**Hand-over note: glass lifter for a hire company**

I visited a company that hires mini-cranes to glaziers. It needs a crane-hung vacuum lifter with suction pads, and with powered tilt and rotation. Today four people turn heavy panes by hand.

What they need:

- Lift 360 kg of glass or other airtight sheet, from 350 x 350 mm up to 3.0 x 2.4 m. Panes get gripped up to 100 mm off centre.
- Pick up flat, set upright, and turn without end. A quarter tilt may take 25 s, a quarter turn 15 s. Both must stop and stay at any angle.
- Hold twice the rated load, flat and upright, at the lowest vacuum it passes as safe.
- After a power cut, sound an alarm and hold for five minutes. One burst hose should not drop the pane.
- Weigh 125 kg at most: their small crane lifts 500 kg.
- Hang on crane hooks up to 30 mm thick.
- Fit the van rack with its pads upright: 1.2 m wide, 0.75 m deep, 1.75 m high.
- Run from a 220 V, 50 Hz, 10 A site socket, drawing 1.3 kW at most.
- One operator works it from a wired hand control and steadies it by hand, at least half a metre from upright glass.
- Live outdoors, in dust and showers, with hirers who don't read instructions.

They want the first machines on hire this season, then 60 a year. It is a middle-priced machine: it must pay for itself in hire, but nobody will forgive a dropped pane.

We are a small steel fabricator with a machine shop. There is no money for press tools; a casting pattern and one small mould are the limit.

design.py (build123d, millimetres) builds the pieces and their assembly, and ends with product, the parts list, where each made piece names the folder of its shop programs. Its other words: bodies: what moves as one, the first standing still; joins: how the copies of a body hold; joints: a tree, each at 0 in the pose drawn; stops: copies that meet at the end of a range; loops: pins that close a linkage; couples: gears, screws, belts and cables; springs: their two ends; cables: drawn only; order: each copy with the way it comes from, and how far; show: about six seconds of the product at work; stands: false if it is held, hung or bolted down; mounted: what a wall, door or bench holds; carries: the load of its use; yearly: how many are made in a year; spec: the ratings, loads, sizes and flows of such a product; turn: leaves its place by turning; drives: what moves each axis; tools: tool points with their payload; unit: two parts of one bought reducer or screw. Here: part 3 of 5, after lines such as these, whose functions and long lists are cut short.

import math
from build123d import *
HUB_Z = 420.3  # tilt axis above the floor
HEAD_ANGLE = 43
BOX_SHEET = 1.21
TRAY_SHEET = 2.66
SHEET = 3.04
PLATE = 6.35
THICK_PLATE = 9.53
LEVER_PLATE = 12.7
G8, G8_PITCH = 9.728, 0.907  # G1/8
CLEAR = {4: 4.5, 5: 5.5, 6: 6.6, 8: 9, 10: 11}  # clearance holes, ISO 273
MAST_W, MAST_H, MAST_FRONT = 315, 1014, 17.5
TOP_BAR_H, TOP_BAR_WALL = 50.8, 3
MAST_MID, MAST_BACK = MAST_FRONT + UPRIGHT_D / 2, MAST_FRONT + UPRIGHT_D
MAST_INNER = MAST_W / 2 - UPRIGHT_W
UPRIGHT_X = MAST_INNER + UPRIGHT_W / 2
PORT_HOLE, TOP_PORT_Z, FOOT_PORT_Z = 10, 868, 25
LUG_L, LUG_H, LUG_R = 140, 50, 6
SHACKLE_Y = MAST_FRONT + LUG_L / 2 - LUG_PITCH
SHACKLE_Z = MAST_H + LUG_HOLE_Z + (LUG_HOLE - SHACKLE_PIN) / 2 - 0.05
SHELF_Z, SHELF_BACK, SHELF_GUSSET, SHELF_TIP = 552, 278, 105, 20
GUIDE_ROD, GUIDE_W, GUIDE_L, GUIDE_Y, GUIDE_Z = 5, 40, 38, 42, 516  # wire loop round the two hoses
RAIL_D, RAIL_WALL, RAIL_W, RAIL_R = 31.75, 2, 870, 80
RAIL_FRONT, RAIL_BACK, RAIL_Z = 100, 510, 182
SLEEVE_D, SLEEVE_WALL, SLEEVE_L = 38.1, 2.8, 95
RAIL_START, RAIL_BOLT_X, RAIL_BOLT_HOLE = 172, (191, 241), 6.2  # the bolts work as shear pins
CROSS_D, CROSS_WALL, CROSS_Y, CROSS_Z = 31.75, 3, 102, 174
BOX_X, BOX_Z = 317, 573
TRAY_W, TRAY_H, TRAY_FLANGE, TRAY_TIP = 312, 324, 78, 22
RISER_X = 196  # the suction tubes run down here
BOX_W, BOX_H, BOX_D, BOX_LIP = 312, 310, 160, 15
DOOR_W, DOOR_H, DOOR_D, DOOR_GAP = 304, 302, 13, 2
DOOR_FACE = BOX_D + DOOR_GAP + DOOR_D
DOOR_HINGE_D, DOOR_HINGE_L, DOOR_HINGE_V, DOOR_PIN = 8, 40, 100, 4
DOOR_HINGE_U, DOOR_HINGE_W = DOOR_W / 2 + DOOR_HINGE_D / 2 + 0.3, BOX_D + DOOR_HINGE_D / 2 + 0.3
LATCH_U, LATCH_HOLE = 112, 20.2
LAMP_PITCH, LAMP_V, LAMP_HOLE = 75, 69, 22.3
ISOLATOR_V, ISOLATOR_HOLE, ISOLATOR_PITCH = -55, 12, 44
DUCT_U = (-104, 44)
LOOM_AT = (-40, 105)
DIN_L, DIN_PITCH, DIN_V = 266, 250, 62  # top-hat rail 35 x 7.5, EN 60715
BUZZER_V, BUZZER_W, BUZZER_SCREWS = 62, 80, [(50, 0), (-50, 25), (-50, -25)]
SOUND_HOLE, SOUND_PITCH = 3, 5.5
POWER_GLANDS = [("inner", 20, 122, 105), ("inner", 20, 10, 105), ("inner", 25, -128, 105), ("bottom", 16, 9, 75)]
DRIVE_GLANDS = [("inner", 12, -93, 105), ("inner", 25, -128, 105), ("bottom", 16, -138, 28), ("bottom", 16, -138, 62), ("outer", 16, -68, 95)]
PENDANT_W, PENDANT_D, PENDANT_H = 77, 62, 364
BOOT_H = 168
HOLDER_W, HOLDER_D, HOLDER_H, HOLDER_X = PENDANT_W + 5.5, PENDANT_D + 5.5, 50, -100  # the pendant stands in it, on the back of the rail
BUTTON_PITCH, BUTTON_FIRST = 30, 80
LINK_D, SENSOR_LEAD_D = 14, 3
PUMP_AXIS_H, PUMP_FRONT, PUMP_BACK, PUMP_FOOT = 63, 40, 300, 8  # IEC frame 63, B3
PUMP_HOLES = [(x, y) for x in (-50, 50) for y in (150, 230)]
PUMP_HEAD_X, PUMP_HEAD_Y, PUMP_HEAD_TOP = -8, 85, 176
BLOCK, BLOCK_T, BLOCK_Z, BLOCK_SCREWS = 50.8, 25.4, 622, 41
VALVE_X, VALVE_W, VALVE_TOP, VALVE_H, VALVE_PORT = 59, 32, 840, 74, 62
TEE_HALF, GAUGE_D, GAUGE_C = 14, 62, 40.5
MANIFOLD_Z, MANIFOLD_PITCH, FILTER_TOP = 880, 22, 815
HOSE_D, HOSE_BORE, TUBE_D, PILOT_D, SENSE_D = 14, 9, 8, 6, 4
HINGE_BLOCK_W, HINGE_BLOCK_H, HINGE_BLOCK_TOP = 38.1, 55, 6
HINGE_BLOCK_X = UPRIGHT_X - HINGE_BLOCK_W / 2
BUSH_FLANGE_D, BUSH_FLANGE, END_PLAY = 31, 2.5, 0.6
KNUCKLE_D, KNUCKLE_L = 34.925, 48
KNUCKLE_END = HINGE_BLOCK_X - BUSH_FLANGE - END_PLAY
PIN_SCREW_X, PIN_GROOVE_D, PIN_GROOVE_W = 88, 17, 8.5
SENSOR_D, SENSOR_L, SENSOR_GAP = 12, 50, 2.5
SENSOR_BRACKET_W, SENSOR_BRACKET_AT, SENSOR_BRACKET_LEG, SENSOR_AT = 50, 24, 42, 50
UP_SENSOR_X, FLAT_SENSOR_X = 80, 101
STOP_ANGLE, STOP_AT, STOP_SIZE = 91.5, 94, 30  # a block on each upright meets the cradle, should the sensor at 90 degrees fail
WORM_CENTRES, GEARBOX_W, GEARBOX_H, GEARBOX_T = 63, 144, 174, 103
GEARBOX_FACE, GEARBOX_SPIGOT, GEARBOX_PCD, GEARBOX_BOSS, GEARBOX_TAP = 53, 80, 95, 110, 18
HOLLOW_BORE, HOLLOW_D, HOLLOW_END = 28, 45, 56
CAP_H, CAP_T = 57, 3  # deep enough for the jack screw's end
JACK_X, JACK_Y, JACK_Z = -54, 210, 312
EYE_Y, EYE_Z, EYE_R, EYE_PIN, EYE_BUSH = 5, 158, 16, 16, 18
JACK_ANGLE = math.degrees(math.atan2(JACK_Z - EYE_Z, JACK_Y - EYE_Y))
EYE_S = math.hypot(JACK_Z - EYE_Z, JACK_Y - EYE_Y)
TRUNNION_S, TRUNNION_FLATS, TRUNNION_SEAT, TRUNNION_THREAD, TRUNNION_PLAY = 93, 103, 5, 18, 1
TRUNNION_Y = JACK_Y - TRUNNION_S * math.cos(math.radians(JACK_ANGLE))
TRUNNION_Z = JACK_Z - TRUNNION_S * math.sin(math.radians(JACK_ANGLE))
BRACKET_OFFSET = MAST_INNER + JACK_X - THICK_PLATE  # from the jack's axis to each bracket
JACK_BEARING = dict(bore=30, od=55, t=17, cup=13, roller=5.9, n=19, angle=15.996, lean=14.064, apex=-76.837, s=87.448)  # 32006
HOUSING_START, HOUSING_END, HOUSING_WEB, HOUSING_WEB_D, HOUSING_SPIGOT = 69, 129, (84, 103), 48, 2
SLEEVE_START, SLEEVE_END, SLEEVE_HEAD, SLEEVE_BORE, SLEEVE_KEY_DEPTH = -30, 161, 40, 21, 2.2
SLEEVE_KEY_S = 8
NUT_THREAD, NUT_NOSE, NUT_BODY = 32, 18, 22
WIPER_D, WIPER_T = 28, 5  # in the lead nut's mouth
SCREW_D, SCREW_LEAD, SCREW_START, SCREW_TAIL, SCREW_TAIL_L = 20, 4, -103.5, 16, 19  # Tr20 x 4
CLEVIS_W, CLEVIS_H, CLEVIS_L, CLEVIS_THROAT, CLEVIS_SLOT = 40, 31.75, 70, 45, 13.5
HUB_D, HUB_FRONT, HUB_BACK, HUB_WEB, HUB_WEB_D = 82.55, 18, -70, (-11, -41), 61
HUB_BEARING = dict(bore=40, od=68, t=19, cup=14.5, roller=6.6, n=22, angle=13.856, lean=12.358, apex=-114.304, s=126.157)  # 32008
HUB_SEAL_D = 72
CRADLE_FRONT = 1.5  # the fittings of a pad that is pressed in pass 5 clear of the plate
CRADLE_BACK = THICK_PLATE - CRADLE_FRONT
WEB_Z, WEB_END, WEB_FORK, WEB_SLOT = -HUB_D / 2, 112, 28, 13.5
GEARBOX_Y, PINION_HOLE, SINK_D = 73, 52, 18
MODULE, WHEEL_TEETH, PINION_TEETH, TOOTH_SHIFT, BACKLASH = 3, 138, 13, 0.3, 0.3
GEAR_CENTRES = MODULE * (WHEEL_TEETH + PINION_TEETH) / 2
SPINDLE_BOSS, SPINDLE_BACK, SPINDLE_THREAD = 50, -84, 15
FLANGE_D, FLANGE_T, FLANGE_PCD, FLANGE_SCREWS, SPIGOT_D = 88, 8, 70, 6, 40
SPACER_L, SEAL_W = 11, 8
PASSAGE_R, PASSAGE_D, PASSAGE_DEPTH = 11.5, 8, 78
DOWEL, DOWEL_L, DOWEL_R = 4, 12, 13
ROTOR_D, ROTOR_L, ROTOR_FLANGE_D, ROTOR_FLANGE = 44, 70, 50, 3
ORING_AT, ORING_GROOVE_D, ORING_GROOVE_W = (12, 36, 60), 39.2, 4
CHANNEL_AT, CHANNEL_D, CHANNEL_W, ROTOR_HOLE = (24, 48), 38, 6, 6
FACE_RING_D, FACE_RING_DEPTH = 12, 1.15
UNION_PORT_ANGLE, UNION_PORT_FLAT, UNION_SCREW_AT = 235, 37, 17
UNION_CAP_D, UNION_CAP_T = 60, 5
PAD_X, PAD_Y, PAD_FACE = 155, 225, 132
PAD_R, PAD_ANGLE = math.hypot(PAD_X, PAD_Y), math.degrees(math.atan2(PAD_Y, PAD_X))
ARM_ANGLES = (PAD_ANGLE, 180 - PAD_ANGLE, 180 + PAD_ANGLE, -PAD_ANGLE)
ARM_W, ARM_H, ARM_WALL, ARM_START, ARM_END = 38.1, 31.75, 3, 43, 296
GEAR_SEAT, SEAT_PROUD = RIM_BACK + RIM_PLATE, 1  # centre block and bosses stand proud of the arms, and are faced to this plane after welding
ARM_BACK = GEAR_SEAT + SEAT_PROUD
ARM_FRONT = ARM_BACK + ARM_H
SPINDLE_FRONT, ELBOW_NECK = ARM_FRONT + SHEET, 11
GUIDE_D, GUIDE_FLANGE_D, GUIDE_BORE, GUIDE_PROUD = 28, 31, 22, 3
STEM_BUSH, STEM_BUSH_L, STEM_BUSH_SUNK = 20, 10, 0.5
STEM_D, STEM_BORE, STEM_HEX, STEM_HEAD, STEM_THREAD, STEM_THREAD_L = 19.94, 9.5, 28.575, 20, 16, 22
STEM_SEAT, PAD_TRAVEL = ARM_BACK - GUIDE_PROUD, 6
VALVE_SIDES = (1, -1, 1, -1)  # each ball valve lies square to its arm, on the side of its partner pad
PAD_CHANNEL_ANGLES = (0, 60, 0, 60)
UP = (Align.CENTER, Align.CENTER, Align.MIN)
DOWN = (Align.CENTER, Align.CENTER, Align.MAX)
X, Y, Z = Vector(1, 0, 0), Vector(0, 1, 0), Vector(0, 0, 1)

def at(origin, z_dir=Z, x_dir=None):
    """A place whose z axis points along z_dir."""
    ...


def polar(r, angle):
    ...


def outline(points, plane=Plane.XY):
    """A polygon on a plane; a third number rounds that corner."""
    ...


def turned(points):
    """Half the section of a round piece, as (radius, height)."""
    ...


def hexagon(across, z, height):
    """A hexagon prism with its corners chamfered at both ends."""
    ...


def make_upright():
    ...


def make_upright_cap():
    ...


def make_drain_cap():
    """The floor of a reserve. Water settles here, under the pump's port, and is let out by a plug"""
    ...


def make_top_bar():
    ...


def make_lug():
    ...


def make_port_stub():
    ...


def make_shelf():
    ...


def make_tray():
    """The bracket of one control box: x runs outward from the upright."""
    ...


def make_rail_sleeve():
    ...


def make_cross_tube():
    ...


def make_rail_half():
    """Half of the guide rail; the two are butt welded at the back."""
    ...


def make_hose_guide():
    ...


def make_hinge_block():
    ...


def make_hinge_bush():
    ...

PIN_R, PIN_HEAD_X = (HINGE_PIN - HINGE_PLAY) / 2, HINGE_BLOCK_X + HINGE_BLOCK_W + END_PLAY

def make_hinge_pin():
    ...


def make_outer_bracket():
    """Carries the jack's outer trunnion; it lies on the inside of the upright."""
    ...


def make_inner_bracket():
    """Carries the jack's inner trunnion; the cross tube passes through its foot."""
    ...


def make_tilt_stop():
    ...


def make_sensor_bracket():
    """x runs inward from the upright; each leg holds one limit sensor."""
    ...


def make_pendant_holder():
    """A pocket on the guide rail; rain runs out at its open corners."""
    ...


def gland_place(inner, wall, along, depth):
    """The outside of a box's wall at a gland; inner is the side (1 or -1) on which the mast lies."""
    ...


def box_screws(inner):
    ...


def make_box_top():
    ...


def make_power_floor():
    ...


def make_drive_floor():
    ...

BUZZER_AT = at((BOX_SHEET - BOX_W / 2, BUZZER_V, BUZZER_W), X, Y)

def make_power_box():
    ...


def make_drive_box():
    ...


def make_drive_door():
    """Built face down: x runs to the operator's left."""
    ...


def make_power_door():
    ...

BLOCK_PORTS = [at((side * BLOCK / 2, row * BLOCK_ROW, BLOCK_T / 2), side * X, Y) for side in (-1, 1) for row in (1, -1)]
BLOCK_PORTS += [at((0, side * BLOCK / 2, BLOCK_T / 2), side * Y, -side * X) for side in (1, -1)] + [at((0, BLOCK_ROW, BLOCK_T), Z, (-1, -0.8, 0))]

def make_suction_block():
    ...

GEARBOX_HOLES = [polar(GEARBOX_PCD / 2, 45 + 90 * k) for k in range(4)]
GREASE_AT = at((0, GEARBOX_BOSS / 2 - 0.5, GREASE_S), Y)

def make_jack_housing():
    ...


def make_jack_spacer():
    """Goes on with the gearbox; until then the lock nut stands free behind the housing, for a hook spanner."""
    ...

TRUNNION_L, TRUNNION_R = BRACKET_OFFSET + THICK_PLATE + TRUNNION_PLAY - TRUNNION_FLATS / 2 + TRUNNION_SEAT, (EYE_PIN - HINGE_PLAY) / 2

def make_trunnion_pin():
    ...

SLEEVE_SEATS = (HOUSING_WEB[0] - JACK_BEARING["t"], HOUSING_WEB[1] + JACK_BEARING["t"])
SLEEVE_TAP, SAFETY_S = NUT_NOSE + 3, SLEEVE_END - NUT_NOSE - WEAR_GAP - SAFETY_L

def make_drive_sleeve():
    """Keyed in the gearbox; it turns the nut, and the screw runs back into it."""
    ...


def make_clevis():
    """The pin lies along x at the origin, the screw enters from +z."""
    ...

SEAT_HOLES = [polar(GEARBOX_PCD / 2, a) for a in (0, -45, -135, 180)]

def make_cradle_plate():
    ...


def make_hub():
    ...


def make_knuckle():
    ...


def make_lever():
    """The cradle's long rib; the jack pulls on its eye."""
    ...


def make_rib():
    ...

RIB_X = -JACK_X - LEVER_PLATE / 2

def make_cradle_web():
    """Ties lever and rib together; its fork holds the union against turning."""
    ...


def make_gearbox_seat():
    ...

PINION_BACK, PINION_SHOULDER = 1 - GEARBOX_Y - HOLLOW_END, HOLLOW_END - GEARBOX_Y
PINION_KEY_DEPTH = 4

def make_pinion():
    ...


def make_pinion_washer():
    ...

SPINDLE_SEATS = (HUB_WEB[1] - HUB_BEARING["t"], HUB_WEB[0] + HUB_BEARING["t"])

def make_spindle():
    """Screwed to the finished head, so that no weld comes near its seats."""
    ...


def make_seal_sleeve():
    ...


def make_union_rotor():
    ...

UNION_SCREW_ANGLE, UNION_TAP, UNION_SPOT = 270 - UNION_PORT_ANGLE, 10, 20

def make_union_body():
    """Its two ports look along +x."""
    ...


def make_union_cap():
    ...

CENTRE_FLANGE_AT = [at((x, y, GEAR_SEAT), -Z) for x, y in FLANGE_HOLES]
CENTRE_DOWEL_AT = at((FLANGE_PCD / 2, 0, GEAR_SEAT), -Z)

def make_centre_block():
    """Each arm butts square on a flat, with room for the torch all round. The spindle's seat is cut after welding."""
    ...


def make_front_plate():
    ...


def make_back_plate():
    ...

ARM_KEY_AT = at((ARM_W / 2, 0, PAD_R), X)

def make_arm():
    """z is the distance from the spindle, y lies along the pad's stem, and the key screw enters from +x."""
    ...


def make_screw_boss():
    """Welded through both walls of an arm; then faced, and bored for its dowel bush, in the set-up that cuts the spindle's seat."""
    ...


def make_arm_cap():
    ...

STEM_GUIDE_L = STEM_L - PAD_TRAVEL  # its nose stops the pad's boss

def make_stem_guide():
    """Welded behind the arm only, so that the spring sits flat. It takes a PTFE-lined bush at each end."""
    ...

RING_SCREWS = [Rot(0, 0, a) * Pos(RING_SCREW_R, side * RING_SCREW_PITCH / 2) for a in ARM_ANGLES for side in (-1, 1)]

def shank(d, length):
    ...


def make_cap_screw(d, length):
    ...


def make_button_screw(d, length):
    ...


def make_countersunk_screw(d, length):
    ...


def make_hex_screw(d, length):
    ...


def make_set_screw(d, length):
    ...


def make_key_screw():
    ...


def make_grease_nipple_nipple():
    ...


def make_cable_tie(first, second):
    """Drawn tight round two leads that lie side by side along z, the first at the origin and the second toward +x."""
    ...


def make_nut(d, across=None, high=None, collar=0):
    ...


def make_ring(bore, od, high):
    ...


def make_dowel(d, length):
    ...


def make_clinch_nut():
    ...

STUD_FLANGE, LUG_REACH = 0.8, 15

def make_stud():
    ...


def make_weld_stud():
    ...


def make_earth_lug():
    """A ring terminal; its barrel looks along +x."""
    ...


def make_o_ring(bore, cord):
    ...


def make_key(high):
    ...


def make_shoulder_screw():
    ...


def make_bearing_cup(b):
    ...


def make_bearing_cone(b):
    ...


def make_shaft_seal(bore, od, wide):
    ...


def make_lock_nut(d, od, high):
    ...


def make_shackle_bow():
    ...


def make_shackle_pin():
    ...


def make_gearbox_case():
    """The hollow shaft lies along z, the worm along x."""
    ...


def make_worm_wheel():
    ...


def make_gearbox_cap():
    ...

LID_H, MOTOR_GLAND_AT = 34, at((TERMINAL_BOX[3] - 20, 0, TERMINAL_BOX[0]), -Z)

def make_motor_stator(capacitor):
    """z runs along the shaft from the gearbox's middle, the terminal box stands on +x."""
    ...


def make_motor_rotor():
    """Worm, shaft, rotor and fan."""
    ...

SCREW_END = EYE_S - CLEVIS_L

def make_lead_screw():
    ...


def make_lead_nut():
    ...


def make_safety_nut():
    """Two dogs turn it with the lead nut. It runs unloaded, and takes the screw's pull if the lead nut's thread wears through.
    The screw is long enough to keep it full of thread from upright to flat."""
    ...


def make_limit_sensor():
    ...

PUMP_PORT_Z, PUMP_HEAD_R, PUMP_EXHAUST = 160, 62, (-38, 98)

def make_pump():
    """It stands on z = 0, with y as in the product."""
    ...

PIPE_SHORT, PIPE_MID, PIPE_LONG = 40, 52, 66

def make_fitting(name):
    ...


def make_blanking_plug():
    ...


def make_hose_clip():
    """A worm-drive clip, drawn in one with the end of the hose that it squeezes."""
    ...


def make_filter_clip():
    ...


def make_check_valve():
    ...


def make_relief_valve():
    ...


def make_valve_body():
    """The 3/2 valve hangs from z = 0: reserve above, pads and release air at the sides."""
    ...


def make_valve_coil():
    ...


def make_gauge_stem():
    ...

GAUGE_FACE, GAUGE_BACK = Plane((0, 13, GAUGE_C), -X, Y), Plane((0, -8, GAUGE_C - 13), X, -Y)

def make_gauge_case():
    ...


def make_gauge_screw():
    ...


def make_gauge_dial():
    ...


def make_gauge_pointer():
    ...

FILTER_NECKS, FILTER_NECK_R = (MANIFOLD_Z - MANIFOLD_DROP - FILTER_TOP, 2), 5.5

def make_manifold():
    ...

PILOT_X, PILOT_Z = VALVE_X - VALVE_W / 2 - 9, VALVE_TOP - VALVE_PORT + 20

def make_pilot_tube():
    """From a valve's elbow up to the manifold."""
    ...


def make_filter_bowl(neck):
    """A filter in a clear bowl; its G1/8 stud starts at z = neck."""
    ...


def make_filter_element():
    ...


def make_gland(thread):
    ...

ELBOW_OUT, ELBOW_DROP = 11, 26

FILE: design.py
def make_elbow_gland():
    with BuildPart() as gland:
        Cylinder(16 / 2, 9, align=DOWN)
        Cylinder(9.5, ELBOW_OUT, align=UP)
        with Locations(at((0, 0, ELBOW_OUT), X)):
            Sphere(9.4)
            Cylinder(8.5, ELBOW_DROP, align=UP)
            add(hexagon(18, ELBOW_DROP - 12, 10))
            Cylinder(5.5, ELBOW_DROP, align=UP, mode=Mode.SUBTRACT)
        with Locations((0, 0, ELBOW_OUT + 3)):
            Hole(5.4, 30)
    return gland.part


def make_lamp(sounds=False):
    with BuildPart() as lamp:
        revolve(turned([(0, -42), (11, -42), (11, 0), (14.5, 0), (14.5, 3), (13, 3), (13, 12, 3.5), (0, 12)]), Axis.Z)
        with Locations((-12, 0, -42), (12, 0, -42)):  # terminal bays
            Box(22, 13, 9, align=UP, mode=Mode.SUBTRACT)
        with Locations((0, 0, 12)):
            if sounds:
                with PolarLocations(7, 6):  # sound slots
                    Box(2, 4.5, 6, mode=Mode.SUBTRACT)
            else:
                with GridLocations(3.5, 0, 4, 1):  # ribs of the lens
                    Box(1, 15, 0.8, mode=Mode.SUBTRACT)
    return lamp.part


def make_isolator_plate():
    with BuildPart() as plate:
        with BuildSketch():
            RectangleRounded(56, 56, 4)
        extrude(amount=4)
        Hole(5)
        with GridLocations(ISOLATOR_PITCH, ISOLATOR_PITCH, 2, 2):
            Hole(CLEAR[4] / 2)
    return plate.part


def make_isolator_knob():
    with BuildPart() as knob:
        revolve(turned([(0, -8), (4, -8), (4, 4), (24, 4), (24, 14, 2), (20, 14), (20, 10), (0, 10)]), Axis.Z)
        with BuildSketch(Plane.XY.offset(9)), Locations(Rot(0, 0, 35) * Pos(-7, 0)):
            SlotOverall(38, 12)
        extrude(amount=20)
        fillet(knob.faces().sort_by(Axis.Z)[-1].edges(), 2)
        with Locations(polar(16, 35)):  # for a padlock
            Hole(3)
    return knob.part


def make_isolator_switch():
    with BuildPart() as switch:
        Box(54, 54, 48, align=DOWN)
        fillet(switch.edges().filter_by(Axis.Z), 4)
        with Locations((0, 0, -36)), GridLocations(54, 26, 2, 2):
            Box(10, 10, 16, mode=Mode.SUBTRACT)
        Hole(4.05, 10)
        with GridLocations(ISOLATOR_PITCH, ISOLATOR_PITCH, 2, 2):
            Hole(4 / 2, 12)
    return switch.part


LATCH_SQUARE = 7
LATCH_REACH = DOOR_FACE - BOX_D + BOX_SHEET  # from the door's face to the back of the box's lip


def make_latch_housing():
    with BuildPart() as housing:
        with BuildSketch():
            RectangleRounded(28, 34, 2)
        extrude(amount=5)
        Cylinder(10, LATCH_REACH - 0.2, align=DOWN)
        Hole(6.05)
    return housing.part


def make_latch_knob():
    with BuildPart() as knob:
        revolve(turned([(0, -LATCH_REACH - 11), (3, -LATCH_REACH - 11), (3, -LATCH_REACH), (6, -LATCH_REACH), (6, 5.1), (11, 5.1), (10, 10), (0, 10)]), Axis.Z)
        with Locations((0, 0, -LATCH_REACH)):
            Box(LATCH_SQUARE, LATCH_SQUARE, 2.8, align=DOWN)
        with Locations((0, 0, 8)):
            Box(46, 9, 16, align=UP)
        fillet(knob.faces().sort_by(Axis.Z)[-1].edges(), 2.5)
    return knob.part


def make_latch_cam():
    with BuildPart() as cam:
        extrude(outline([(-9, -9, 8), (37, -9, 5), (37, 9, 5), (-9, 9, 8)]), 3, dir=-Z)
        for side in (-1, 1):  # ramps that draw the door in
            extrude(outline([(side * 3, 0), (side * 9, -2.2), (side * 9, 0)], Plane.YZ.offset(15)), 22, dir=X, mode=Mode.SUBTRACT)
        Box(LATCH_SQUARE + 0.05, LATCH_SQUARE + 0.05, 3, align=DOWN, mode=Mode.SUBTRACT)
    return cam.part


def make_hinge_foot():
    """Half of a weld-on hinge along y, on the box's lip; the door lies toward -x."""
    r = DOOR_HINGE_D / 2
    with BuildPart() as foot:
        with Locations(at((0, 0, 0), Y)):
            Cylinder(r, DOOR_HINGE_L / 2, align=DOWN)
        extrude(outline([(-8, BOX_D - DOOR_HINGE_W), (0, BOX_D - DOOR_HINGE_W), (0, -1), (-4, -2.8), (-8, -2.8)], Plane.XZ), DOOR_HINGE_L / 2, dir=-Y)
        with Locations(at((0, 0, 0), Y)):
            Hole(DOOR_PIN / 2)
    return foot.part


def make_hinge_socket():
    r = DOOR_HINGE_D / 2
    with BuildPart() as socket:
        with Locations(at((0, 0, 0), Y)):
            Cylinder(r, DOOR_HINGE_L / 2, align=UP)
        extrude(outline([(DOOR_W / 2 - DOOR_HINGE_U, -1), (-1, -1), (-1, 3), (DOOR_W / 2 - DOOR_HINGE_U, 7)], Plane.XZ), DOOR_HINGE_L / 2, dir=Y)
        with Locations(at((0, 0, 0), -Y)):
            Hole(DOOR_PIN / 2 + 0.1)
    return socket.part


def make_door_pin():
    with BuildPart() as pin:
        revolve(shank(DOOR_PIN, DOOR_HINGE_L), Axis.Z)
        revolve(turned([(0, 0), (3.5, 0), (3.5, 2, 1), (0, 2)]), Axis.Z)
    return pin.part


def make_door_gasket():
    """A strip 20 high, drawn as the closed door squeezes it (by 31%)."""
    with BuildPart() as gasket:
        with BuildSketch():
            Rectangle(DOOR_W - 5, DOOR_H - 5)
            Rectangle(DOOR_W - 23, DOOR_H - 23, mode=Mode.SUBTRACT)
        extrude(amount=DOOR_D + DOOR_GAP - BOX_SHEET)
    return gasket.part


def make_wire_duct():
    with BuildPart() as duct:
        Box(DUCT_U[1] - DUCT_U[0] + 24, 25, 25, align=UP)
        with Locations((0, 0, 1.5)):
            Box(BOX_W, 22, 25, align=UP, mode=Mode.SUBTRACT)
        with Locations((0, 0, 10)), GridLocations(14, 0, 11, 1):
            Box(6, 25, 15, align=UP, mode=Mode.SUBTRACT)
        with GridLocations(DUCT_U[1] - DUCT_U[0], 0, 2, 1):
            Hole(CLEAR[4] / 2)
    return duct.part


def make_loom_clamp():
    """Its adhesive foot lies on z = 0; the wires pass along y."""
    with BuildPart() as clamp:
        Box(25, 25, 2, align=UP)
        with BuildSketch(Plane.XZ), Locations((0, 13)):
            RectangleRounded(21, 24, 3)
            with Locations((0, 4.8)):
                RectangleRounded(17, 10.5, 1.5, mode=Mode.SUBTRACT)
        extrude(amount=2.5, both=True)
    return clamp.part


def make_buzzer():
    """Its mouth lies on z = 0, sealed against the wall round the sound holes."""
    with BuildPart() as buzzer:
        with BuildSketch():
            Polygon(*BUZZER_SCREWS, align=None)
            offset(amount=7)
        extrude(amount=2)
        Cylinder(24, 24, align=UP)
        Cylinder(SOUND_PITCH + SOUND_HOLE, 6, align=UP, mode=Mode.SUBTRACT)
        with Locations(*BUZZER_SCREWS):
            Hole(CLEAR[4] / 2)
    return buzzer.part


def make_din_rail():
    half = [(12.5, 1), (12.5, 7.5), (17.5, 7.5), (17.5, 6.5), (13.5, 6.5), (13.5, 0)]
    with BuildPart() as rail:
        extrude(outline(half + [(-y, z) for y, z in half[::-1]], Plane.YZ), DIN_L / 2, both=True)
        with GridLocations(DIN_PITCH, 0, 2, 1):
            Hole(CLEAR[5] / 2)
    return rail.part


# Rail-mounted switchgear: width, height, depth
DEVICES = {"Breaker": (36, 82, 70), "Power supply": (40, 90, 100), "Contactor": (45, 58, 57), "Tilt breaker": (45, 90, 78), "Turn breaker": (45, 90, 78), "Relay": (16, 78, 66), "Vacuum switch": (30, 64, 52), "Terminal row": (136, 68, 48)}
TERMINALS, TERMINAL_PITCH = 26, 5.2


def make_device(name):
    """z = 0 is the foot of the rail; its clip hooks under the rail's flanges."""
    w, h, d = DEVICES[name]
    half = [(17.5, 7.5), (17.5, 6.5), (17, 6.5), (17.6, 4), (h / 2, 4), (h / 2, 0.7 * d), (h / 2 - 12, 0.7 * d), (h / 2 - 12, d + 7.5)]
    with BuildPart() as device:
        extrude(outline(half + [(-y, z) for y, z in half[::-1]], Plane.YZ), w / 2, both=True)
        if name == "Terminal row":  # two decks
            for z, apart in ((0.7 * d, h - 12), (d + 7.5, h - 36)):
                with Locations((0, 0, z)), GridLocations(TERMINAL_PITCH, apart, TERMINALS, 2):
                    Box(3.5, 5, 10, mode=Mode.SUBTRACT)
        else:
            with Locations((0, 0, 0.7 * d)), GridLocations(9, h - 12, max(w // 9 - 1, 1), 2):  # terminal screws
                Hole(2.5, 5)
        with Locations((0, 0, d + 7.5)):
            Box(0.6 * w, 10, 6)
    return device.part


def make_mains_plug():
    with BuildPart() as plug:
        extrude(outline([(-18, 0, 3), (18, 0, 3), (18, 22, 10), (7, 48, 2), (-7, 48, 2), (-18, 22, 10)]), 26, dir=Z)
        with Locations((-8, 0, 16), (8, 0, 16), (0, 0, 7)):
            Box(1.6, 36, 6)
    return plug.part


PANEL_W, PANEL_SUNK, PENDANT_SEAM = 38, 5, 14
BUTTON_Z = [-BUTTON_FIRST - k * BUTTON_PITCH for k in range(8)]


def pendant_half(keep):
    with BuildPart() as half:
        Box(PENDANT_W, PENDANT_D, PENDANT_H, align=DOWN)
        fillet(half.edges(), 11)
        split(bisect_by=Plane.XZ.offset(-PENDANT_SEAM), keep=keep)
    return half.part


def make_pendant_back():
    return pendant_half(Keep.BOTTOM)


def make_pendant_case():
    """It hangs from z = 0 and looks to -y."""
    with BuildPart() as case:
        add(pendant_half(Keep.TOP))
        with BuildSketch(Plane.XZ.offset(PENDANT_D / 2)), Locations((0, -28)):  # field for the label
            RectangleRounded(44, 18, 2)
        extrude(amount=-0.5, mode=Mode.SUBTRACT)
        middle, long = (BUTTON_Z[0] + BUTTON_Z[-1]) / 2, 8 * BUTTON_PITCH
        with BuildSketch(Plane.XZ.offset(PENDANT_D / 2)), Locations((0, middle)):
            RectangleRounded(PANEL_W + 14, long + 44, 7)
        with BuildSketch(Plane.XZ.offset(PENDANT_D / 2 - PANEL_SUNK)), Locations((0, middle)):
            RectangleRounded(PANEL_W + 4, long + 8, 3)
        loft(mode=Mode.SUBTRACT)
    return case.part


def make_pendant_plug():
    with BuildPart() as plug:
        Cylinder(9, 1.5, align=UP)
        chamfer(plug.edges().sort_by(Axis.Z)[-1], 0.8)
    return plug.part


def make_pendant_panel():
    with BuildPart() as panel:
        with BuildSketch(Plane.XZ.offset(PENDANT_D / 2 - PANEL_SUNK)), Locations((0, (BUTTON_Z[0] + BUTTON_Z[-1]) / 2)):
            RectangleRounded(PANEL_W, 8 * BUTTON_PITCH, 2)
        extrude(amount=0.6)
    return panel.part


def make_pendant_boot():
    ribs = [(r, z + step) for z in range(95, 160, 16) for r, step in ((19 - z / 15, 0), (20.5 - z / 15, 1), (20.5 - z / 15, 3), (18.7 - z / 15, 4))]
    with BuildPart() as boot:
        revolve(turned([(5.5, 0), (27, 0), (27, 22, 2), (19, 22), *ribs, (7.5, BOOT_H), (5.5, BOOT_H)]), Axis.Z)
        with GridLocations(54, 0, 2, 1):  # cable clamp
            Box(12, 16, 22, align=UP)
            with Locations(at((0, 8, 12), Y)):
                Cylinder(3, 4)
    return boot.part


def make_button():
    with BuildPart() as button:
        Cylinder(9.5, 8, align=UP)
        fillet(button.edges().sort_by(Axis.Z)[-1], 1.5)
    return button.part


# Places

MAST = Pos(0, 0, HUB_Z)
AXIAL = MAST * Rot(90, 0, 0)  # the cradle's frame: z toward the pads
HEAD = AXIAL * Rot(0, 0, -HEAD_ANGLE)
FLIP = Rot(180, 0, 0)
SIDES = (1, -1)
TILT_BOX = MAST * Pos(JACK_X, JACK_Y, JACK_Z) * Rot(JACK_ANGLE - 90, 0, 0)
JACK = TILT_BOX * FLIP
TURN_BOX = MAST * at((0, GEARBOX_Y, -GEAR_CENTRES), -Y, -X)
TILT_MOTOR, TURN_MOTOR = TILT_BOX * at((0, WORM_CENTRES, 0), X, Z), TURN_BOX * at((0, WORM_CENTRES, 0), X, -Z)
CAPS = [TILT_BOX * Pos(0, 0, GEARBOX_FACE), TURN_BOX * FLIP * Pos(0, 0, GEARBOX_FACE)]
PINION = AXIAL * Pos(0, -GEAR_CENTRES) * Rot(0, 0, 90 + ((HEAD_ANGLE - 90) * WHEEL_TEETH / 360 + 0.5) % 1 * 360 / PINION_TEETH)
HUB_CUPS = [Pos(0, 0, HUB_WEB[0]), Pos(0, 0, HUB_WEB[1]) * FLIP]
JACK_CUPS = [JACK * Pos(0, 0, HOUSING_WEB[1]), JACK * Pos(0, 0, HOUSING_WEB[0]) * FLIP]
ROTOR = HEAD * Pos(0, 0, SPINDLE_BACK) * FLIP
PORT_WAY = Vector(polar(1, UNION_PORT_ANGLE)[0], 0, polar(1, UNION_PORT_ANGLE)[1])
UNION = MAST * at((0, -SPINDLE_BACK, 0), Y, PORT_WAY)
ARMS = [HEAD * Rot(0, 0, a) * at((0, 0, ARM_BACK + ARM_H / 2), X, side * Y) for a, side in zip(ARM_ANGLES, VALVE_SIDES)]
PAD_AT = [HEAD * Pos(*polar(PAD_R, a)) for a in ARM_ANGLES]
PADS = [place * Pos(0, 0, PAD_FACE) * FLIP * Rot(0, 0, -HEAD_ANGLE - a) for place, a in zip(PAD_AT, PAD_CHANNEL_ANGLES)]
STEMS = [place * Pos(0, 0, STEM_SEAT) * Rot(0, 0, a + 90 * side) for place, a, side in zip(PAD_AT, ARM_ANGLES, VALVE_SIDES)]
KEY_SCREWS = [arm * ARM_KEY_AT for arm in ARMS]
HANDLE_SIDES = (-1, 1, -1, 1)
BALL_VALVES = [stem * at((STEM_HEX / 2 + 12, 0, -STEM_HEAD / 2), side * Y, X) for stem, side in zip(STEMS, HANDLE_SIDES)]
PAD_TEES = [STEMS[k] * at((STEM_HEX / 2 + 43, 0, -STEM_HEAD / 2), X, (0, *polar(1, 60))) for k in (0, 2)]
PAD_TAILS = [STEMS[k] * at((STEM_HEX / 2 + 36, 0, -STEM_HEAD / 2), X, Y) for k in (1, 3)]
UNION_TAILS = [UNION * at((UNION_PORT_FLAT + 3, 0, z), X, Y) for z in CHANNEL_AT]
CENTRE_ELBOWS = [HEAD * at((0, side * PASSAGE_R, SPINDLE_FRONT + ELBOW_NECK), Z, side * Y) for side in SIDES]
VALVES = [MAST * Pos(side * VALVE_X, MAST_MID, VALVE_TOP) for side in SIDES]
VALVE_TEES = [valve * at((side * (VALVE_W / 2 + ELBOW_NECK), 0, -VALVE_PORT), side * X, way) for valve, side, way in zip(VALVES, SIDES, ((0, -0.5, 1), (0, -1, -0.6)))]
PILOT_ELBOWS = [valve * at((-side * (VALVE_W / 2 + 9), 0, -VALVE_PORT), -side * X, Z) for valve, side in zip(VALVES, SIDES)]
SENSE_ELBOWS = [MAST * at((side * VALVE_X, MAST_MID + 21, TOP_PORT_Z), Y, (0.8, 0, -0.6) if side > 0 else X) for side in SIDES]
GAUGES = [MAST * Pos(side * VALVE_X, MAST_MID, TOP_PORT_Z + TEE_HALF) for side in SIDES]
CHECKS = [MAST * Pos(side * RISER_X, MAST_MID, FOOT_PORT_Z + 16) for side in SIDES]
PUMP = MAST * Pos(0, 0, SHELF_Z)
SUCTION_ELBOW = PUMP * at((PUMP_HEAD_X - PUMP_HEAD_R - 12, PUMP_HEAD_Y, PUMP_PORT_Z), -X, (0, 0.5, -1))
EXHAUST_ELBOW = PUMP * at((*PUMP_EXHAUST, PUMP_HEAD_TOP + 25), Z, Y)
FILTERS = [MAST * Pos(0, MAST_MID, FILTER_TOP), EXHAUST_ELBOW * at((22, 0, 0), -X)]
BLOCK_AT = MAST * at((0, PUMP_FRONT, BLOCK_Z), -Y, X)
PORTS = [BLOCK_AT * port for port in BLOCK_PORTS]
STREETS = [port * Pos(0, 0, 10) for port in PORTS[4:]]
SHORT_PIPES = [port * Pos(0, 0, PIPE_SHORT) * Rot(0, 0, 90) for port in PORTS[:2]]
MIDDLE_PIPES = [STREETS[0] * at((11 + PIPE_MID, 0, 0), X, -Y), STREETS[2] * at((11 + PIPE_MID, 0, 0), X, -Y)]
LONG_PIPES = [PORTS[2] * Pos(0, 0, PIPE_LONG), PORTS[3] * Pos(0, 0, PIPE_LONG) * Rot(0, 0, -90), STREETS[1] * at((11 + PIPE_LONG, 0, 0), X, -Y)]
SPARE_PORTS = [pipe * at((19, 0, 0), X) for pipe in (*SHORT_PIPES, LONG_PIPES[2])]
BOXES = [MAST * at((side * BOX_X, MAST_BACK, BOX_Z), Y, -X) for side in SIDES]
DOORS = [box * Pos(0, 0, DOOR_FACE) for box in BOXES]
DOOR_BACKS = [door * Rot(0, 180, 0) * Pos(0, 0, BOX_SHEET) for door in DOORS]
LATCHES = [door * Pos(side * LATCH_U, 0) * Rot(0, 0, 90 - 90 * side) for door, side in zip(DOORS, SIDES)]
DOOR_HINGES = [box * Pos(-side * DOOR_HINGE_U, v * DOOR_HINGE_V, DOOR_HINGE_W) * Rot(0, 0, 90 + 90 * side) for box, side in zip(BOXES, SIDES) for v in SIDES]
DIN_RAILS = [box * Pos(0, v * DIN_V, BOX_SHEET) for box in BOXES for v in SIDES]
EARTHS = [*[box * Pos(-55, -130, BOX_SHEET) * Rot(0, 0, 180) for box in BOXES], DOOR_BACKS[0] * Pos(90, -75) * Rot(0, 0, 90),
          DOOR_BACKS[1] * Pos(-120, 20) * Rot(0, 0, 90), BOXES[1] * at((BOX_W / 2 - BOX_SHEET, 20, LOOM_AT[1]), -X, Y)]

LAMPS = [DOORS[0] * Pos(k * LAMP_PITCH, LAMP_V) for k in (-1, 0, 1)]
ISOLATOR = DOORS[0] * Pos(0, ISOLATOR_V)
BUZZER = BOXES[0] * BUZZER_AT
# Each gland: thread, place, thickness of the wall
GLANDS = [(g[1], box * gland_place(side, g[0], *g[2:]), BOX_SHEET) for box, side, glands in zip(BOXES, SIDES, (POWER_GLANDS, DRIVE_GLANDS)) for g in glands]
PENDANT_GLAND = GLANDS.pop()[1] * Rot(0, 0, 90)
GLANDS += [(16, MAST * at((side * RISER_X, MAST_MID, BOX_Z + v * TRAY_H / 2), v * Z), TRAY_SHEET) for side in SIDES for v in SIDES]
HOLDER = MAST * Pos(HOLDER_X, RAIL_BACK + RAIL_D / 2 - HOLDER_D / 2, RAIL_Z + RAIL_D / 2)
PENDANT = HOLDER * Pos(0, 0, BOX_SHEET + PENDANT_H) * Rot(0, 0, 180)  # its buttons face the operator
BUTTONS = [PENDANT * at((2, PANEL_SUNK - PENDANT_D / 2 - 0.6, z), -Y) for z in BUTTON_Z]
SENSORS = [MAST * at((UP_SENSOR_X, CRADLE_BACK + SENSOR_GAP, SENSOR_AT), Y), MAST * Pos(FLAT_SENSOR_X, SENSOR_AT, CRADLE_BACK + SENSOR_GAP)]
SENSOR_SEAT = SENSOR_BRACKET_AT - CRADLE_BACK - SENSOR_GAP
SHACKLE = MAST * Pos(0, SHACKLE_Y, SHACKLE_Z)
PLUG = MAST * Pos(-112, 190, SHELF_Z)
RAIL_BOLTS = [MAST * Pos(side * x, RAIL_FRONT, RAIL_Z) for x in RAIL_BOLT_X for side in SIDES]
HOSE_TIE, LINK_TIE = MAST * at((-14, 0, 741), (20, 0, -7), (-7, 0, -20)), MAST * at((-30, 124, 475), (-5, 3, -2), (0, 2, 3))
# Each barb's root, with z along the hose
BARBS = [place * at((8, 0, 0), X, Y) for place in VALVE_TEES] + [place * Pos(0, 0, 3) * Rot(0, 0, 180 - 180 * k) for k, place in enumerate(UNION_TAILS)]
BARBS += [place * at((8, 0, 0), X, Z) for place in CENTRE_ELBOWS] + [place * Pos(0, 0, 9) * Rot(0, 0, 30) for place in PAD_TEES]  # these two clips turn their screws outward, clear of the cradle
BARBS += [place * at((9, 0, 0), X, Y) for place in PAD_TEES] + [place * Pos(0, 0, 3) * Rot(0, 0, 90) for place in PAD_TAILS]
# What sits on the four rails, from the operator's left: name and place along the rail
ON_RAILS = [[("Breaker", -100), ("Power supply", -58), *[("Vacuum switch", u) for u in range(-5, 98, 34)]], [("Terminal row", -50), ("Contactor", 45), ("Contactor", 92)],
            [("Relay", -108), ("Relay", -90), *[("Contactor", u) for u in range(-46, 93, 46)]], [("Terminal row", -50), ("Tilt breaker", 44), ("Turn breaker", 92)]]


def across(x):
    """For a plate that is drawn in y and z."""
    return MAST * at((x, 0, 0), X, Y)


def on_rails(name):
    return [rail * Pos(u, 0) for rail, row in zip(DIN_RAILS, ON_RAILS) for kind, u in row if kind == name]


def glands(thread):
    return [place for size, place, wall in GLANDS if size == thread]


def gland_nuts(thread):
    return [place * Pos(0, 0, -wall) * FLIP for size, place, wall in GLANDS + [(16, PENDANT_GLAND, BOX_SHEET)] if size == thread]


def copies(piece, places):
    return [place * piece for place in places]


if __name__ == "__main__":
    case, wheel, rotor, lamp, button = make_gearbox_case(), make_worm_wheel(), make_motor_rotor(), make_lamp(), make_button()
    assembly = Compound(children=[
        *copies(make_upright(), [MAST * Pos(side * UPRIGHT_X, MAST_MID, PLATE) * Rot(0, 0, 90 - 90 * side) for side in SIDES]),  # Upright
        *copies(make_upright_cap(), [MAST * Pos(side * UPRIGHT_X, MAST_MID, MAST_H - SHEET) for side in SIDES]),  # Upright cap
        *copies(make_drain_cap(), [MAST * Pos(side * UPRIGHT_X, MAST_MID) for side in SIDES]),  # Drain cap
        *copies(make_set_screw(G8, 8), [MAST * Pos(side * UPRIGHT_X, MAST_MID) * FLIP for side in SIDES]),  # Drain plug
        MAST * at((0, MAST_MID, MAST_H - TOP_BAR_H / 2), X, Y) * make_top_bar(),  # Top bar-1
        across(-THICK_PLATE / 2) * Pos(MAST_FRONT + LUG_L / 2, MAST_H) * make_lug(),  # Lug-1
        *copies(make_port_stub(), [MAST * at((side * x, MAST_MID, z), side * way * X) for x, z, way in ((MAST_INNER, TOP_PORT_Z, -1), (MAST_W / 2, FOOT_PORT_Z, 1)) for side in SIDES]),  # Port stub
        MAST * at((0, 0, SHELF_Z), -Z, -X) * make_shelf(),  # Shelf-1
        *copies(make_tray(), [MAST * at((side * MAST_W / 2, MAST_BACK, BOX_Z), -Y, side * X) for side in SIDES]),  # Tray
        *copies(make_rail_sleeve(), [MAST * at((side * MAST_W / 2, RAIL_FRONT, RAIL_Z), side * X, Y) for side in SIDES]),  # Rail sleeve
        *copies(make_rail_half(), [MAST * Pos(0, 0, RAIL_Z) * Rot(0, a, 0) for a in (0, 180)]),  # Rail half
        HOLDER * make_pendant_holder(),  # Pendant holder-1
        *copies(make_cap_screw(6, 50), [place * Pos(0, 0, SLEEVE_D / 2) for place in RAIL_BOLTS]),  # Rail screw
        *copies(make_nut(6, collar=1.8), [place * Pos(0, 0, -SLEEVE_D / 2) * FLIP for place in RAIL_BOLTS]),  # Rail nut
        MAST * at((0, CROSS_Y, CROSS_Z), X) * make_cross_tube(),  # Cross tube-1
        MAST * at((MAST_INNER, GUIDE_Y, GUIDE_Z), Z, -X) * make_hose_guide(),  # Hose guide-1
        *copies(make_hinge_block(), [across(HINGE_BLOCK_X), across(-HINGE_BLOCK_X - HINGE_BLOCK_W)]),  # Hinge block
        *copies(make_hinge_bush(), [MAST * at((side * (HINGE_BLOCK_X - BUSH_FLANGE), 0, 0), side * X) for side in SIDES]),  # Hinge bush
        *copies(make_tilt_stop(), [across(x) * Rot(0, 0, STOP_ANGLE - 90) * Pos(STOP_AT, CRADLE_BACK + STOP_SIZE / 2) for x in (MAST_INNER - LEVER_PLATE, -MAST_INNER)]),  # Tilt stop
        across(-MAST_INNER) * make_outer_bracket(),  # Outer bracket-1
        across(JACK_X + BRACKET_OFFSET) * make_inner_bracket(),  # Inner bracket-1
        *copies(make_ring(EYE_PIN, EYE_BUSH, 10), [across(x) * Pos(y, z) for x, y, z in ((-MAST_INNER, TRUNNION_Y, TRUNNION_Z), (JACK_X + BRACKET_OFFSET + THICK_PLATE - 10, TRUNNION_Y, TRUNNION_Z), (JACK_X - 5, EYE_Y, EYE_Z))]),  # Pivot bush
        MAST * at((MAST_INNER, SENSOR_BRACKET_AT, SENSOR_BRACKET_AT), Z, -X) * make_sensor_bracket(),  # Sensor bracket-1
        *copies(make_limit_sensor(), SENSORS),  # Limit sensor
        *copies(make_nut(12, 18, 6), [place * Pos(0, 0, SENSOR_SEAT + z) for place in SENSORS for z in (-6, SHEET)]),  # Sensor nut
        SHACKLE * make_shackle_bow(),  # Shackle bow-1
        SHACKLE * at((0, 0, 0), X, Y) * make_shackle_pin(),  # Shackle pin-1

        PUMP * make_pump(),  # Pump-1
        *copies(make_hex_screw(6, 20), [PUMP * Pos(x, y, -SHEET) * FLIP for x, y in PUMP_HOLES]),  # Pump screw
        *copies(make_nut(6, collar=1.8), [PUMP * Pos(x, y, PUMP_FOOT) for x, y in PUMP_HOLES]),  # Pump nut
        BLOCK_AT * make_suction_block(),  # Suction block-1
        *copies(make_cap_screw(4, 35), [BLOCK_AT * place * Pos(0, 0, BLOCK_T) for place in GridLocations(BLOCK_SCREWS, BLOCK_SCREWS, 2, 2)]),  # Block screw
        *copies(make_fitting("Street elbow"), STREETS),  # Street elbow
        *copies(make_fitting("Short pipe"), SHORT_PIPES),  # Short pipe
        *copies(make_fitting("Middle pipe"), MIDDLE_PIPES),  # Middle pipe
        *copies(make_fitting("Long pipe"), LONG_PIPES),  # Long pipe
        LONG_PIPES[0] * at((19, 0, 0), X) * make_relief_valve(),  # Relief valve-1
        *copies(make_fitting("Tube elbow"), PILOT_ELBOWS),  # Tube elbow
        *copies(make_fitting("Sense elbow"), SENSE_ELBOWS),  # Sense elbow
        SUCTION_ELBOW * make_fitting("Suction elbow"),  # Suction elbow-1
        *copies(make_blanking_plug(), SPARE_PORTS),  # Blanking plug
        EXHAUST_ELBOW * make_fitting("Exhaust elbow"),  # Exhaust elbow-1
        FILTERS[0] * make_filter_bowl(FILTER_NECKS[0]),  # Air filter-1
        FILTERS[1] * make_filter_bowl(FILTER_NECKS[1]),  # Silencer-1
        *copies(make_filter_clip(), [FILTERS[0] * Pos(0, 0, z) for z in (5, FILTER_NECKS[0] - 5)]),  # Filter clip
        FILTERS[0] * make_filter_element(),  # Air filter element-1
        FILTERS[1] * make_filter_element(),  # Silencer element-1
        MAST * Pos(0, MAST_MID, MANIFOLD_Z) * make_manifold(),  # Manifold-1
        *copies(make_pilot_tube(), [MAST * Pos(side * PILOT_X, MAST_MID, PILOT_Z) * Rot(0, 0, 90 - 90 * side) for side in SIDES]),  # Pilot tube
        *copies(make_fitting("Gauge tee"), [MAST * at((side * VALVE_X, MAST_MID, TOP_PORT_Z), side * Z, side * X) for side in SIDES]),  # Gauge tee
        *copies(make_gauge_stem(), GAUGES),  # Gauge stem
        *copies(make_gauge_case(), GAUGES),  # Gauge case
        *copies(make_gauge_dial(), GAUGES),  # Gauge dial
        *copies(make_gauge_pointer(), GAUGES),  # Gauge pointer
        *copies(make_gauge_screw(), [gauge * GAUGE_BACK.location * Pos(x, 1) for gauge in GAUGES for x in (-5, 5)]),  # Gauge screw
        *copies(make_valve_body(), VALVES),  # Solenoid valve
        *copies(make_valve_coil(), VALVES),  # Valve coil
        *copies(make_fitting("Valve tee"), VALVE_TEES),  # Valve tee
        *copies(make_fitting("Hose elbow"), CENTRE_ELBOWS),  # Hose elbow
        *copies(make_fitting("Foot elbow"), [MAST * at((side * RISER_X, MAST_MID, FOOT_PORT_Z), side * X, Z) for side in SIDES]),  # Foot elbow
        *copies(make_check_valve(), CHECKS),  # Check valve
        *copies(make_hose_clip(), [barb * Pos(0, 0, 1) for barb in BARBS]),  # Hose clip
        HOSE_TIE * make_cable_tie(HOSE_D, HOSE_D),  # Hose tie-1
        LINK_TIE * make_cable_tie(LINK_D, 2 * SENSOR_LEAD_D),  # Cable tie-1
        PLUG * make_mains_plug(),  # Mains plug-1

        BOXES[0] * make_power_box(),  # Power box-1
        BOXES[1] * make_drive_box(),  # Drive box-1
        *copies(make_box_top(), [box * at((0, BOX_H / 2, 0), -Y, X) for box in BOXES]),  # Box top
        BOXES[0] * at((0, -BOX_H / 2, 0), Y, -X) * make_power_floor(),  # Power floor-1
        BOXES[1] * at((0, -BOX_H / 2, 0), Y, -X) * make_drive_floor(),  # Drive floor-1
        *copies(make_button_screw(6, 12), [box * Pos(u, v, -TRAY_SHEET) * FLIP for box, side in zip(BOXES, SIDES) for u, v in box_screws(side)]),  # Box screw
        *copies(make_clinch_nut(), [box * Pos(u, v, BOX_SHEET) for box, side in zip(BOXES, SIDES) for u, v in box_screws(side)]),  # Box nut
        DOORS[0] * Rot(0, 180, 0) * make_power_door(),  # Power door-1
        DOORS[1] * Rot(0, 180, 0) * make_drive_door(),  # Drive door-1
        *copies(make_door_gasket(), DOOR_BACKS),  # Door gasket
        *copies(make_hinge_foot(), DOOR_HINGES[2:]),  # Right hinge foot
        *copies(make_hinge_socket(), DOOR_HINGES[2:]),  # Right hinge socket
        *copies(mirror(make_hinge_foot(), Plane.XZ), DOOR_HINGES[:2]),  # Left hinge foot
        *copies(mirror(make_hinge_socket(), Plane.XZ), DOOR_HINGES[:2]),  # Left hinge socket
        *copies(make_door_pin(), [Pos(place.position) * Pos(0, 0, DOOR_HINGE_L / 2 + 0.2) for place in DOOR_HINGES]),  # Door pin
        *copies(make_latch_housing(), LATCHES),  # Latch housing
        *copies(make_latch_knob(), LATCHES),  # Latch knob
        *copies(make_nut(20, 24, 5), [place * Pos(0, 0, -BOX_SHEET) * FLIP for place in LATCHES]),  # Latch nut
        *copies(make_latch_cam(), [place * Pos(0, 0, -LATCH_REACH) for place in LATCHES]),  # Latch cam
        *copies(make_nut(6, collar=1.8), [place * Pos(0, 0, -LATCH_REACH - 3) * FLIP for place in LATCHES]),  # Cam nut
        LAMPS[0] * lamp,  # Green lamp-1
        LAMPS[1] * make_lamp(sounds=True),  # Red lamp-1
        LAMPS[2] * lamp,  # Yellow lamp-1
        *copies(make_ring(22, 29, 5), [place * Pos(0, 0, -BOX_SHEET) * FLIP for place in LAMPS]),  # Lamp nut
        ISOLATOR * make_isolator_plate(),  # Isolator plate-1
        ISOLATOR * make_isolator_knob(),  # Isolator knob-1
        ISOLATOR * Pos(0, 0, -BOX_SHEET) * make_isolator_switch(),  # Isolator switch-1
        *copies(make_button_screw(4, 12), [ISOLATOR * place * Pos(0, 0, 4) for place in GridLocations(ISOLATOR_PITCH, ISOLATOR_PITCH, 2, 2)]),  # Isolator screw
        DOOR_BACKS[0] * Pos(-sum(DUCT_U) / 2, 0) * make_wire_duct(),  # Wire duct-1
        BUZZER * make_buzzer(),  # Buzzer-1
        *copies(make_button_screw(4, 10), [DOORS[0] * Pos(u, 0) for u in DUCT_U] + [BUZZER * Pos(x, y, -BOX_SHEET) * FLIP for x, y in BUZZER_SCREWS]),  # Panel screw
        *copies(make_nut(4), [DOOR_BACKS[0] * Pos(-u, 0, 1.5) for u in DUCT_U] + [BUZZER * Pos(x, y, 2) for x, y in BUZZER_SCREWS]),  # Panel nut
        *copies(make_din_rail(), DIN_RAILS),  # DIN rail
        *copies(make_stud(), [rail * Pos(side * DIN_PITCH / 2, 0, -BOX_SHEET) for rail in DIN_RAILS for side in SIDES]),  # Rail stud
        *copies(make_nut(5), [rail * Pos(side * DIN_PITCH / 2, 0, 1) for rail in DIN_RAILS for side in SIDES]),  # Stud nut
        *copies(make_weld_stud(), EARTHS),  # Earth stud
        *copies(make_earth_lug(), [place * Pos(0, 0, STUD_FLANGE) for place in EARTHS]),  # Earth lug
        *copies(make_nut(5, 8, 4.7, 1.2), [place * Pos(0, 0, 2 * STUD_FLANGE) for place in EARTHS]),  # Earth nut
        BOXES[0] * at((BOX_SHEET - BOX_W / 2, *LOOM_AT), X, Z) * make_loom_clamp(),  # Loom clamp-1
        *copies(make_device("Breaker"), on_rails("Breaker")),  # Breaker
        *copies(make_device("Power supply"), on_rails("Power supply")),  # Power supply
        *copies(make_device("Contactor"), on_rails("Contactor")),  # Contactor
        *copies(make_device("Tilt breaker"), on_rails("Tilt breaker")),  # Tilt breaker
        *copies(make_device("Turn breaker"), on_rails("Turn breaker")),  # Turn breaker
        *copies(make_device("Relay"), on_rails("Relay")),  # Relay
        *copies(make_device("Vacuum switch"), on_rails("Vacuum switch")),  # Vacuum switch
        *copies(make_device("Terminal row"), on_rails("Terminal row")),  # Terminal row
        *copies(make_gland(12), glands(12)),  # Gland M12
        *copies(make_gland(16), glands(16)),  # Gland M16
        *copies(make_gland(20), glands(20)),  # Gland M20
        *copies(make_gland(25), glands(25)),  # Gland M25
        PENDANT_GLAND * make_elbow_gland(),  # Elbow gland-1
        *copies(make_nut(12, 17, 5), gland_nuts(12)),  # Gland nut M12
        *copies(make_nut(16, 22, 5), gland_nuts(16)),  # Gland nut M16
        *copies(make_nut(20, 26, 5), gland_nuts(20)),  # Gland nut M20
        *copies(make_nut(25, 32, 5), gland_nuts(25)),  # Gland nut M25
        PENDANT * make_pendant_case(),  # Pendant case-1
        PENDANT * make_pendant_back(),  # Pendant back-1
        PENDANT * at((-PENDANT_W / 2, -6, -72), -X) * make_pendant_plug(),  # Pendant plug-1
        PENDANT * make_pendant_boot(),  # Pendant boot-1
        PENDANT * make_pendant_panel(),  # Pendant panel-1
        *copies(make_ring(19, 26, 7), BUTTONS),  # Button collar
        *copies(button, [BUTTONS[k] for k in (0, 6, 7)]),  # White button
        *copies(button, BUTTONS[1:5]),  # Black button
        BUTTONS[5] * button,  # Stop button-1

        TILT_BOX * case,  # Tilt gearbox-1
        JACK * wheel,  # Tilt worm wheel-1
        TILT_MOTOR * make_motor_stator(capacitor=True),  # Tilt motor-1
        TILT_MOTOR * rotor,  # Tilt rotor-1
        *copies(make_gland(16), [motor * MOTOR_GLAND_AT for motor in (TILT_MOTOR, TURN_MOTOR)]),  # Motor gland
        *copies(make_gearbox_cap(), CAPS),  # Gearbox cap
        *copies(make_hex_screw(8, 16), [cap * Pos(side * GEARBOX_PCD / 2, 0, CAP_T) for cap in CAPS for side in SIDES]),  # Cap screw
        JACK * make_jack_housing(),  # Jack housing-1
        JACK * Pos(0, 0, GEARBOX_FACE) * make_jack_spacer(),  # Jack spacer-1
        JACK * GREASE_AT * make_grease_nipple_nipple(),  # Grease nipple-1
        *copies(make_cap_screw(8, 90), [JACK * Pos(x, y, HOUSING_END) for x, y in GEARBOX_HOLES]),  # Housing screw
        *copies(make_trunnion_pin(), [JACK * at((side * (TRUNNION_FLATS / 2 - TRUNNION_SEAT + TRUNNION_L), 0, TRUNNION_S), -side * X) for side in SIDES]),  # Trunnion pin
        *copies(make_bearing_cup(JACK_BEARING), JACK_CUPS),  # Jack bearing cup
        *copies(make_bearing_cone(JACK_BEARING), JACK_CUPS),  # Jack bearing cone
        JACK * Pos(0, 0, HOUSING_END - 7) * make_shaft_seal(SLEEVE_HEAD, JACK_BEARING["od"], 7),  # Jack seal-1
        JACK * make_drive_sleeve(),  # Drive sleeve-1
        JACK * Pos(0, 0, SLEEVE_SEATS[0]) * FLIP * make_lock_nut(30, 45, 7),  # Jack lock nut-1
        JACK * Pos(0, HOLLOW_BORE / 2 - SLEEVE_KEY_DEPTH, SLEEVE_KEY_S) * make_key(5),  # Sleeve key-1
        JACK * Pos(0, 0, SLEEVE_END) * make_lead_nut(),  # Lead nut-1
        JACK * Pos(0, 0, SAFETY_S) * make_safety_nut(),  # Safety nut-1
        JACK * Pos(0, 0, SLEEVE_END + NUT_BODY - WIPER_T) * make_ring(SCREW_D + 0.06, WIPER_D, WIPER_T),  # Screw wiper-1
        JACK * at((0, SLEEVE_HEAD / 2, SLEEVE_END - NUT_NOSE / 2), Y) * make_set_screw(4, 4),  # Nut set screw-1
        JACK * make_lead_screw(),  # Lead screw-1
        JACK * Pos(0, 0, EYE_S) * FLIP * make_clevis(),  # Clevis-1
        JACK * at((SCREW_TAIL / 2 + 10, 0, SCREW_END + SCREW_TAIL_L / 2), X) * make_set_screw(6, 10),  # Clevis set screw-1
        JACK * at((CLEVIS_W / 2, 0, EYE_S), X) * make_shoulder_screw(),  # Eye pin-1
        JACK * at((-CLEVIS_W / 2, 0, EYE_S), -X) * make_nut(12, collar=3.6),  # Eye nut-1

        AXIAL * Pos(0, 0, -CRADLE_BACK) * make_cradle_plate(),  # Cradle plate-1
        AXIAL * make_hub(),  # Hub-1
        *copies(make_knuckle(), [MAST * at((side * (KNUCKLE_END - KNUCKLE_L), 0, 0), side * X, Y) for side in SIDES]),  # Knuckle
        *copies(make_hinge_pin(), [MAST * at((side * PIN_HEAD_X, 0, 0), -side * X) for side in SIDES]),  # Hinge pin
        *copies(make_set_screw(8, 8), [MAST * at((side * PIN_SCREW_X, PIN_GROOVE_D / 2 + 8, 0), Y) for side in SIDES]),  # Pin set screw
        across(JACK_X - LEVER_PLATE / 2) * make_lever(),  # Lever-1
        across(RIB_X) * make_rib(),  # Rib-1
        MAST * Pos(0, 0, WEB_Z - PLATE) * make_cradle_web(),  # Cradle web-1
        AXIAL * Pos(0, -GEAR_CENTRES, -CRADLE_BACK) * Rot(0, 180, 0) * make_gearbox_seat(),  # Gearbox seat-1
        *copies(make_countersunk_screw(8, 35), [AXIAL * Pos(x, y - GEAR_CENTRES, CRADLE_FRONT) for x, y in SEAT_HOLES]),  # Gearbox screw
        TURN_BOX * case,  # Turn gearbox-1
        PINION * Pos(0, 0, -GEARBOX_Y) * wheel,  # Turn worm wheel-1
        TURN_MOTOR * make_motor_stator(capacitor=False),  # Turn motor-1
        TURN_MOTOR * rotor,  # Turn rotor-1
        PINION * make_pinion(),  # Pinion-1
        PINION * Pos(0, HOLLOW_BORE / 2 - PINION_KEY_DEPTH, -GEARBOX_Y) * make_key(7),  # Pinion key-1
        PINION * Pos(0, 0, PINION_BACK - 1) * FLIP * make_pinion_washer(),  # Pinion washer-1
        PINION * Pos(0, 0, PINION_BACK - 1 - SHEET) * FLIP * make_cap_screw(10, 20),  # Pinion screw-1
        *copies(make_bearing_cup(HUB_BEARING), [AXIAL * place for place in HUB_CUPS]),  # Hub bearing cup
        *copies(make_bearing_cone(HUB_BEARING), [HEAD * place for place in HUB_CUPS]),  # Hub bearing cone
        *copies(make_shaft_seal(SPINDLE_BOSS, HUB_SEAL_D, SEAL_W), [AXIAL * Pos(0, 0, HUB_FRONT - SEAL_W), AXIAL * Pos(0, 0, HUB_BACK + SEAL_W) * FLIP]),  # Hub seal
        UNION * make_union_body(),  # Union body-1
        UNION * Rot(0, 0, -UNION_SCREW_ANGLE) * at((UNION_PORT_FLAT, 0, UNION_SCREW_AT), X) * make_cap_screw(8, 8),  # Torque screw-1
        *copies(make_fitting("Hose tail"), UNION_TAILS + PAD_TAILS),  # Hose tail

        HEAD * make_spindle(),  # Spindle-1
        *copies(make_cap_screw(8, 20), [HEAD * place * Pos(0, 0, FLANGE_T) for place in CENTRE_FLANGE_AT]),  # Flange screw
        HEAD * CENTRE_DOWEL_AT * Pos(0, 0, -DOWEL_L / 2) * make_dowel(DOWEL, DOWEL_L),  # Flange dowel-1
        HEAD * Pos(0, 0, SPINDLE_SEATS[0]) * FLIP * make_seal_sleeve(),  # Seal sleeve-1
        HEAD * Pos(0, 0, SPINDLE_SEATS[0] - SPACER_L) * FLIP * make_lock_nut(40, 58, 9),  # Spindle lock nut-1
        ROTOR * make_union_rotor(),  # Union rotor-1
        *copies(make_dowel(DOWEL, DOWEL_L), [ROTOR * Pos(side * DOWEL_R, 0, -DOWEL_L / 2 - 1) for side in SIDES]),  # Union dowel
        *copies(make_o_ring(39, 3), [ROTOR * Pos(0, 0, z) for z in ORING_AT]),  # Union O-ring
        *copies(make_o_ring(9, 1.5), [ROTOR * Pos(0, side * PASSAGE_R, FACE_RING_DEPTH / 2) for side in SIDES]),  # Passage O-ring
        ROTOR * Pos(0, 0, ROTOR_L) * make_union_cap(),  # Union cap-1
        ROTOR * Pos(0, 0, ROTOR_L + UNION_CAP_T) * make_cap_screw(6, 90),  # Union screw-1
        HEAD * make_centre_block(),  # Centre block-1
        HEAD * Pos(0, 0, ARM_FRONT) * make_front_plate(),  # Front plate-1
        HEAD * Pos(0, 0, ARM_BACK - SHEET) * make_back_plate(),  # Back plate-1
        *copies(make_arm(), ARMS),  # Arm
        *copies(make_arm_cap(), [arm * Pos(0, 0, ARM_END) for arm in ARMS]),  # Arm cap

        *copies(make_screw_boss(), [HEAD * place * Pos(0, 0, GEAR_SEAT) * FLIP for place in RING_SCREWS]),  # Screw boss
        *copies(make_stem_guide(), STEMS),  # Stem guide
        *copies(make_ring(STEM_BUSH, GUIDE_BORE, STEM_BUSH_L), [stem * Pos(0, 0, z) for z in (STEM_BUSH_SUNK, STEM_GUIDE_L - STEM_BUSH_SUNK - STEM_BUSH_L) for stem in STEMS]),  # Stem bush
        *copies(make_key_screw(), KEY_SCREWS),  # Key screw
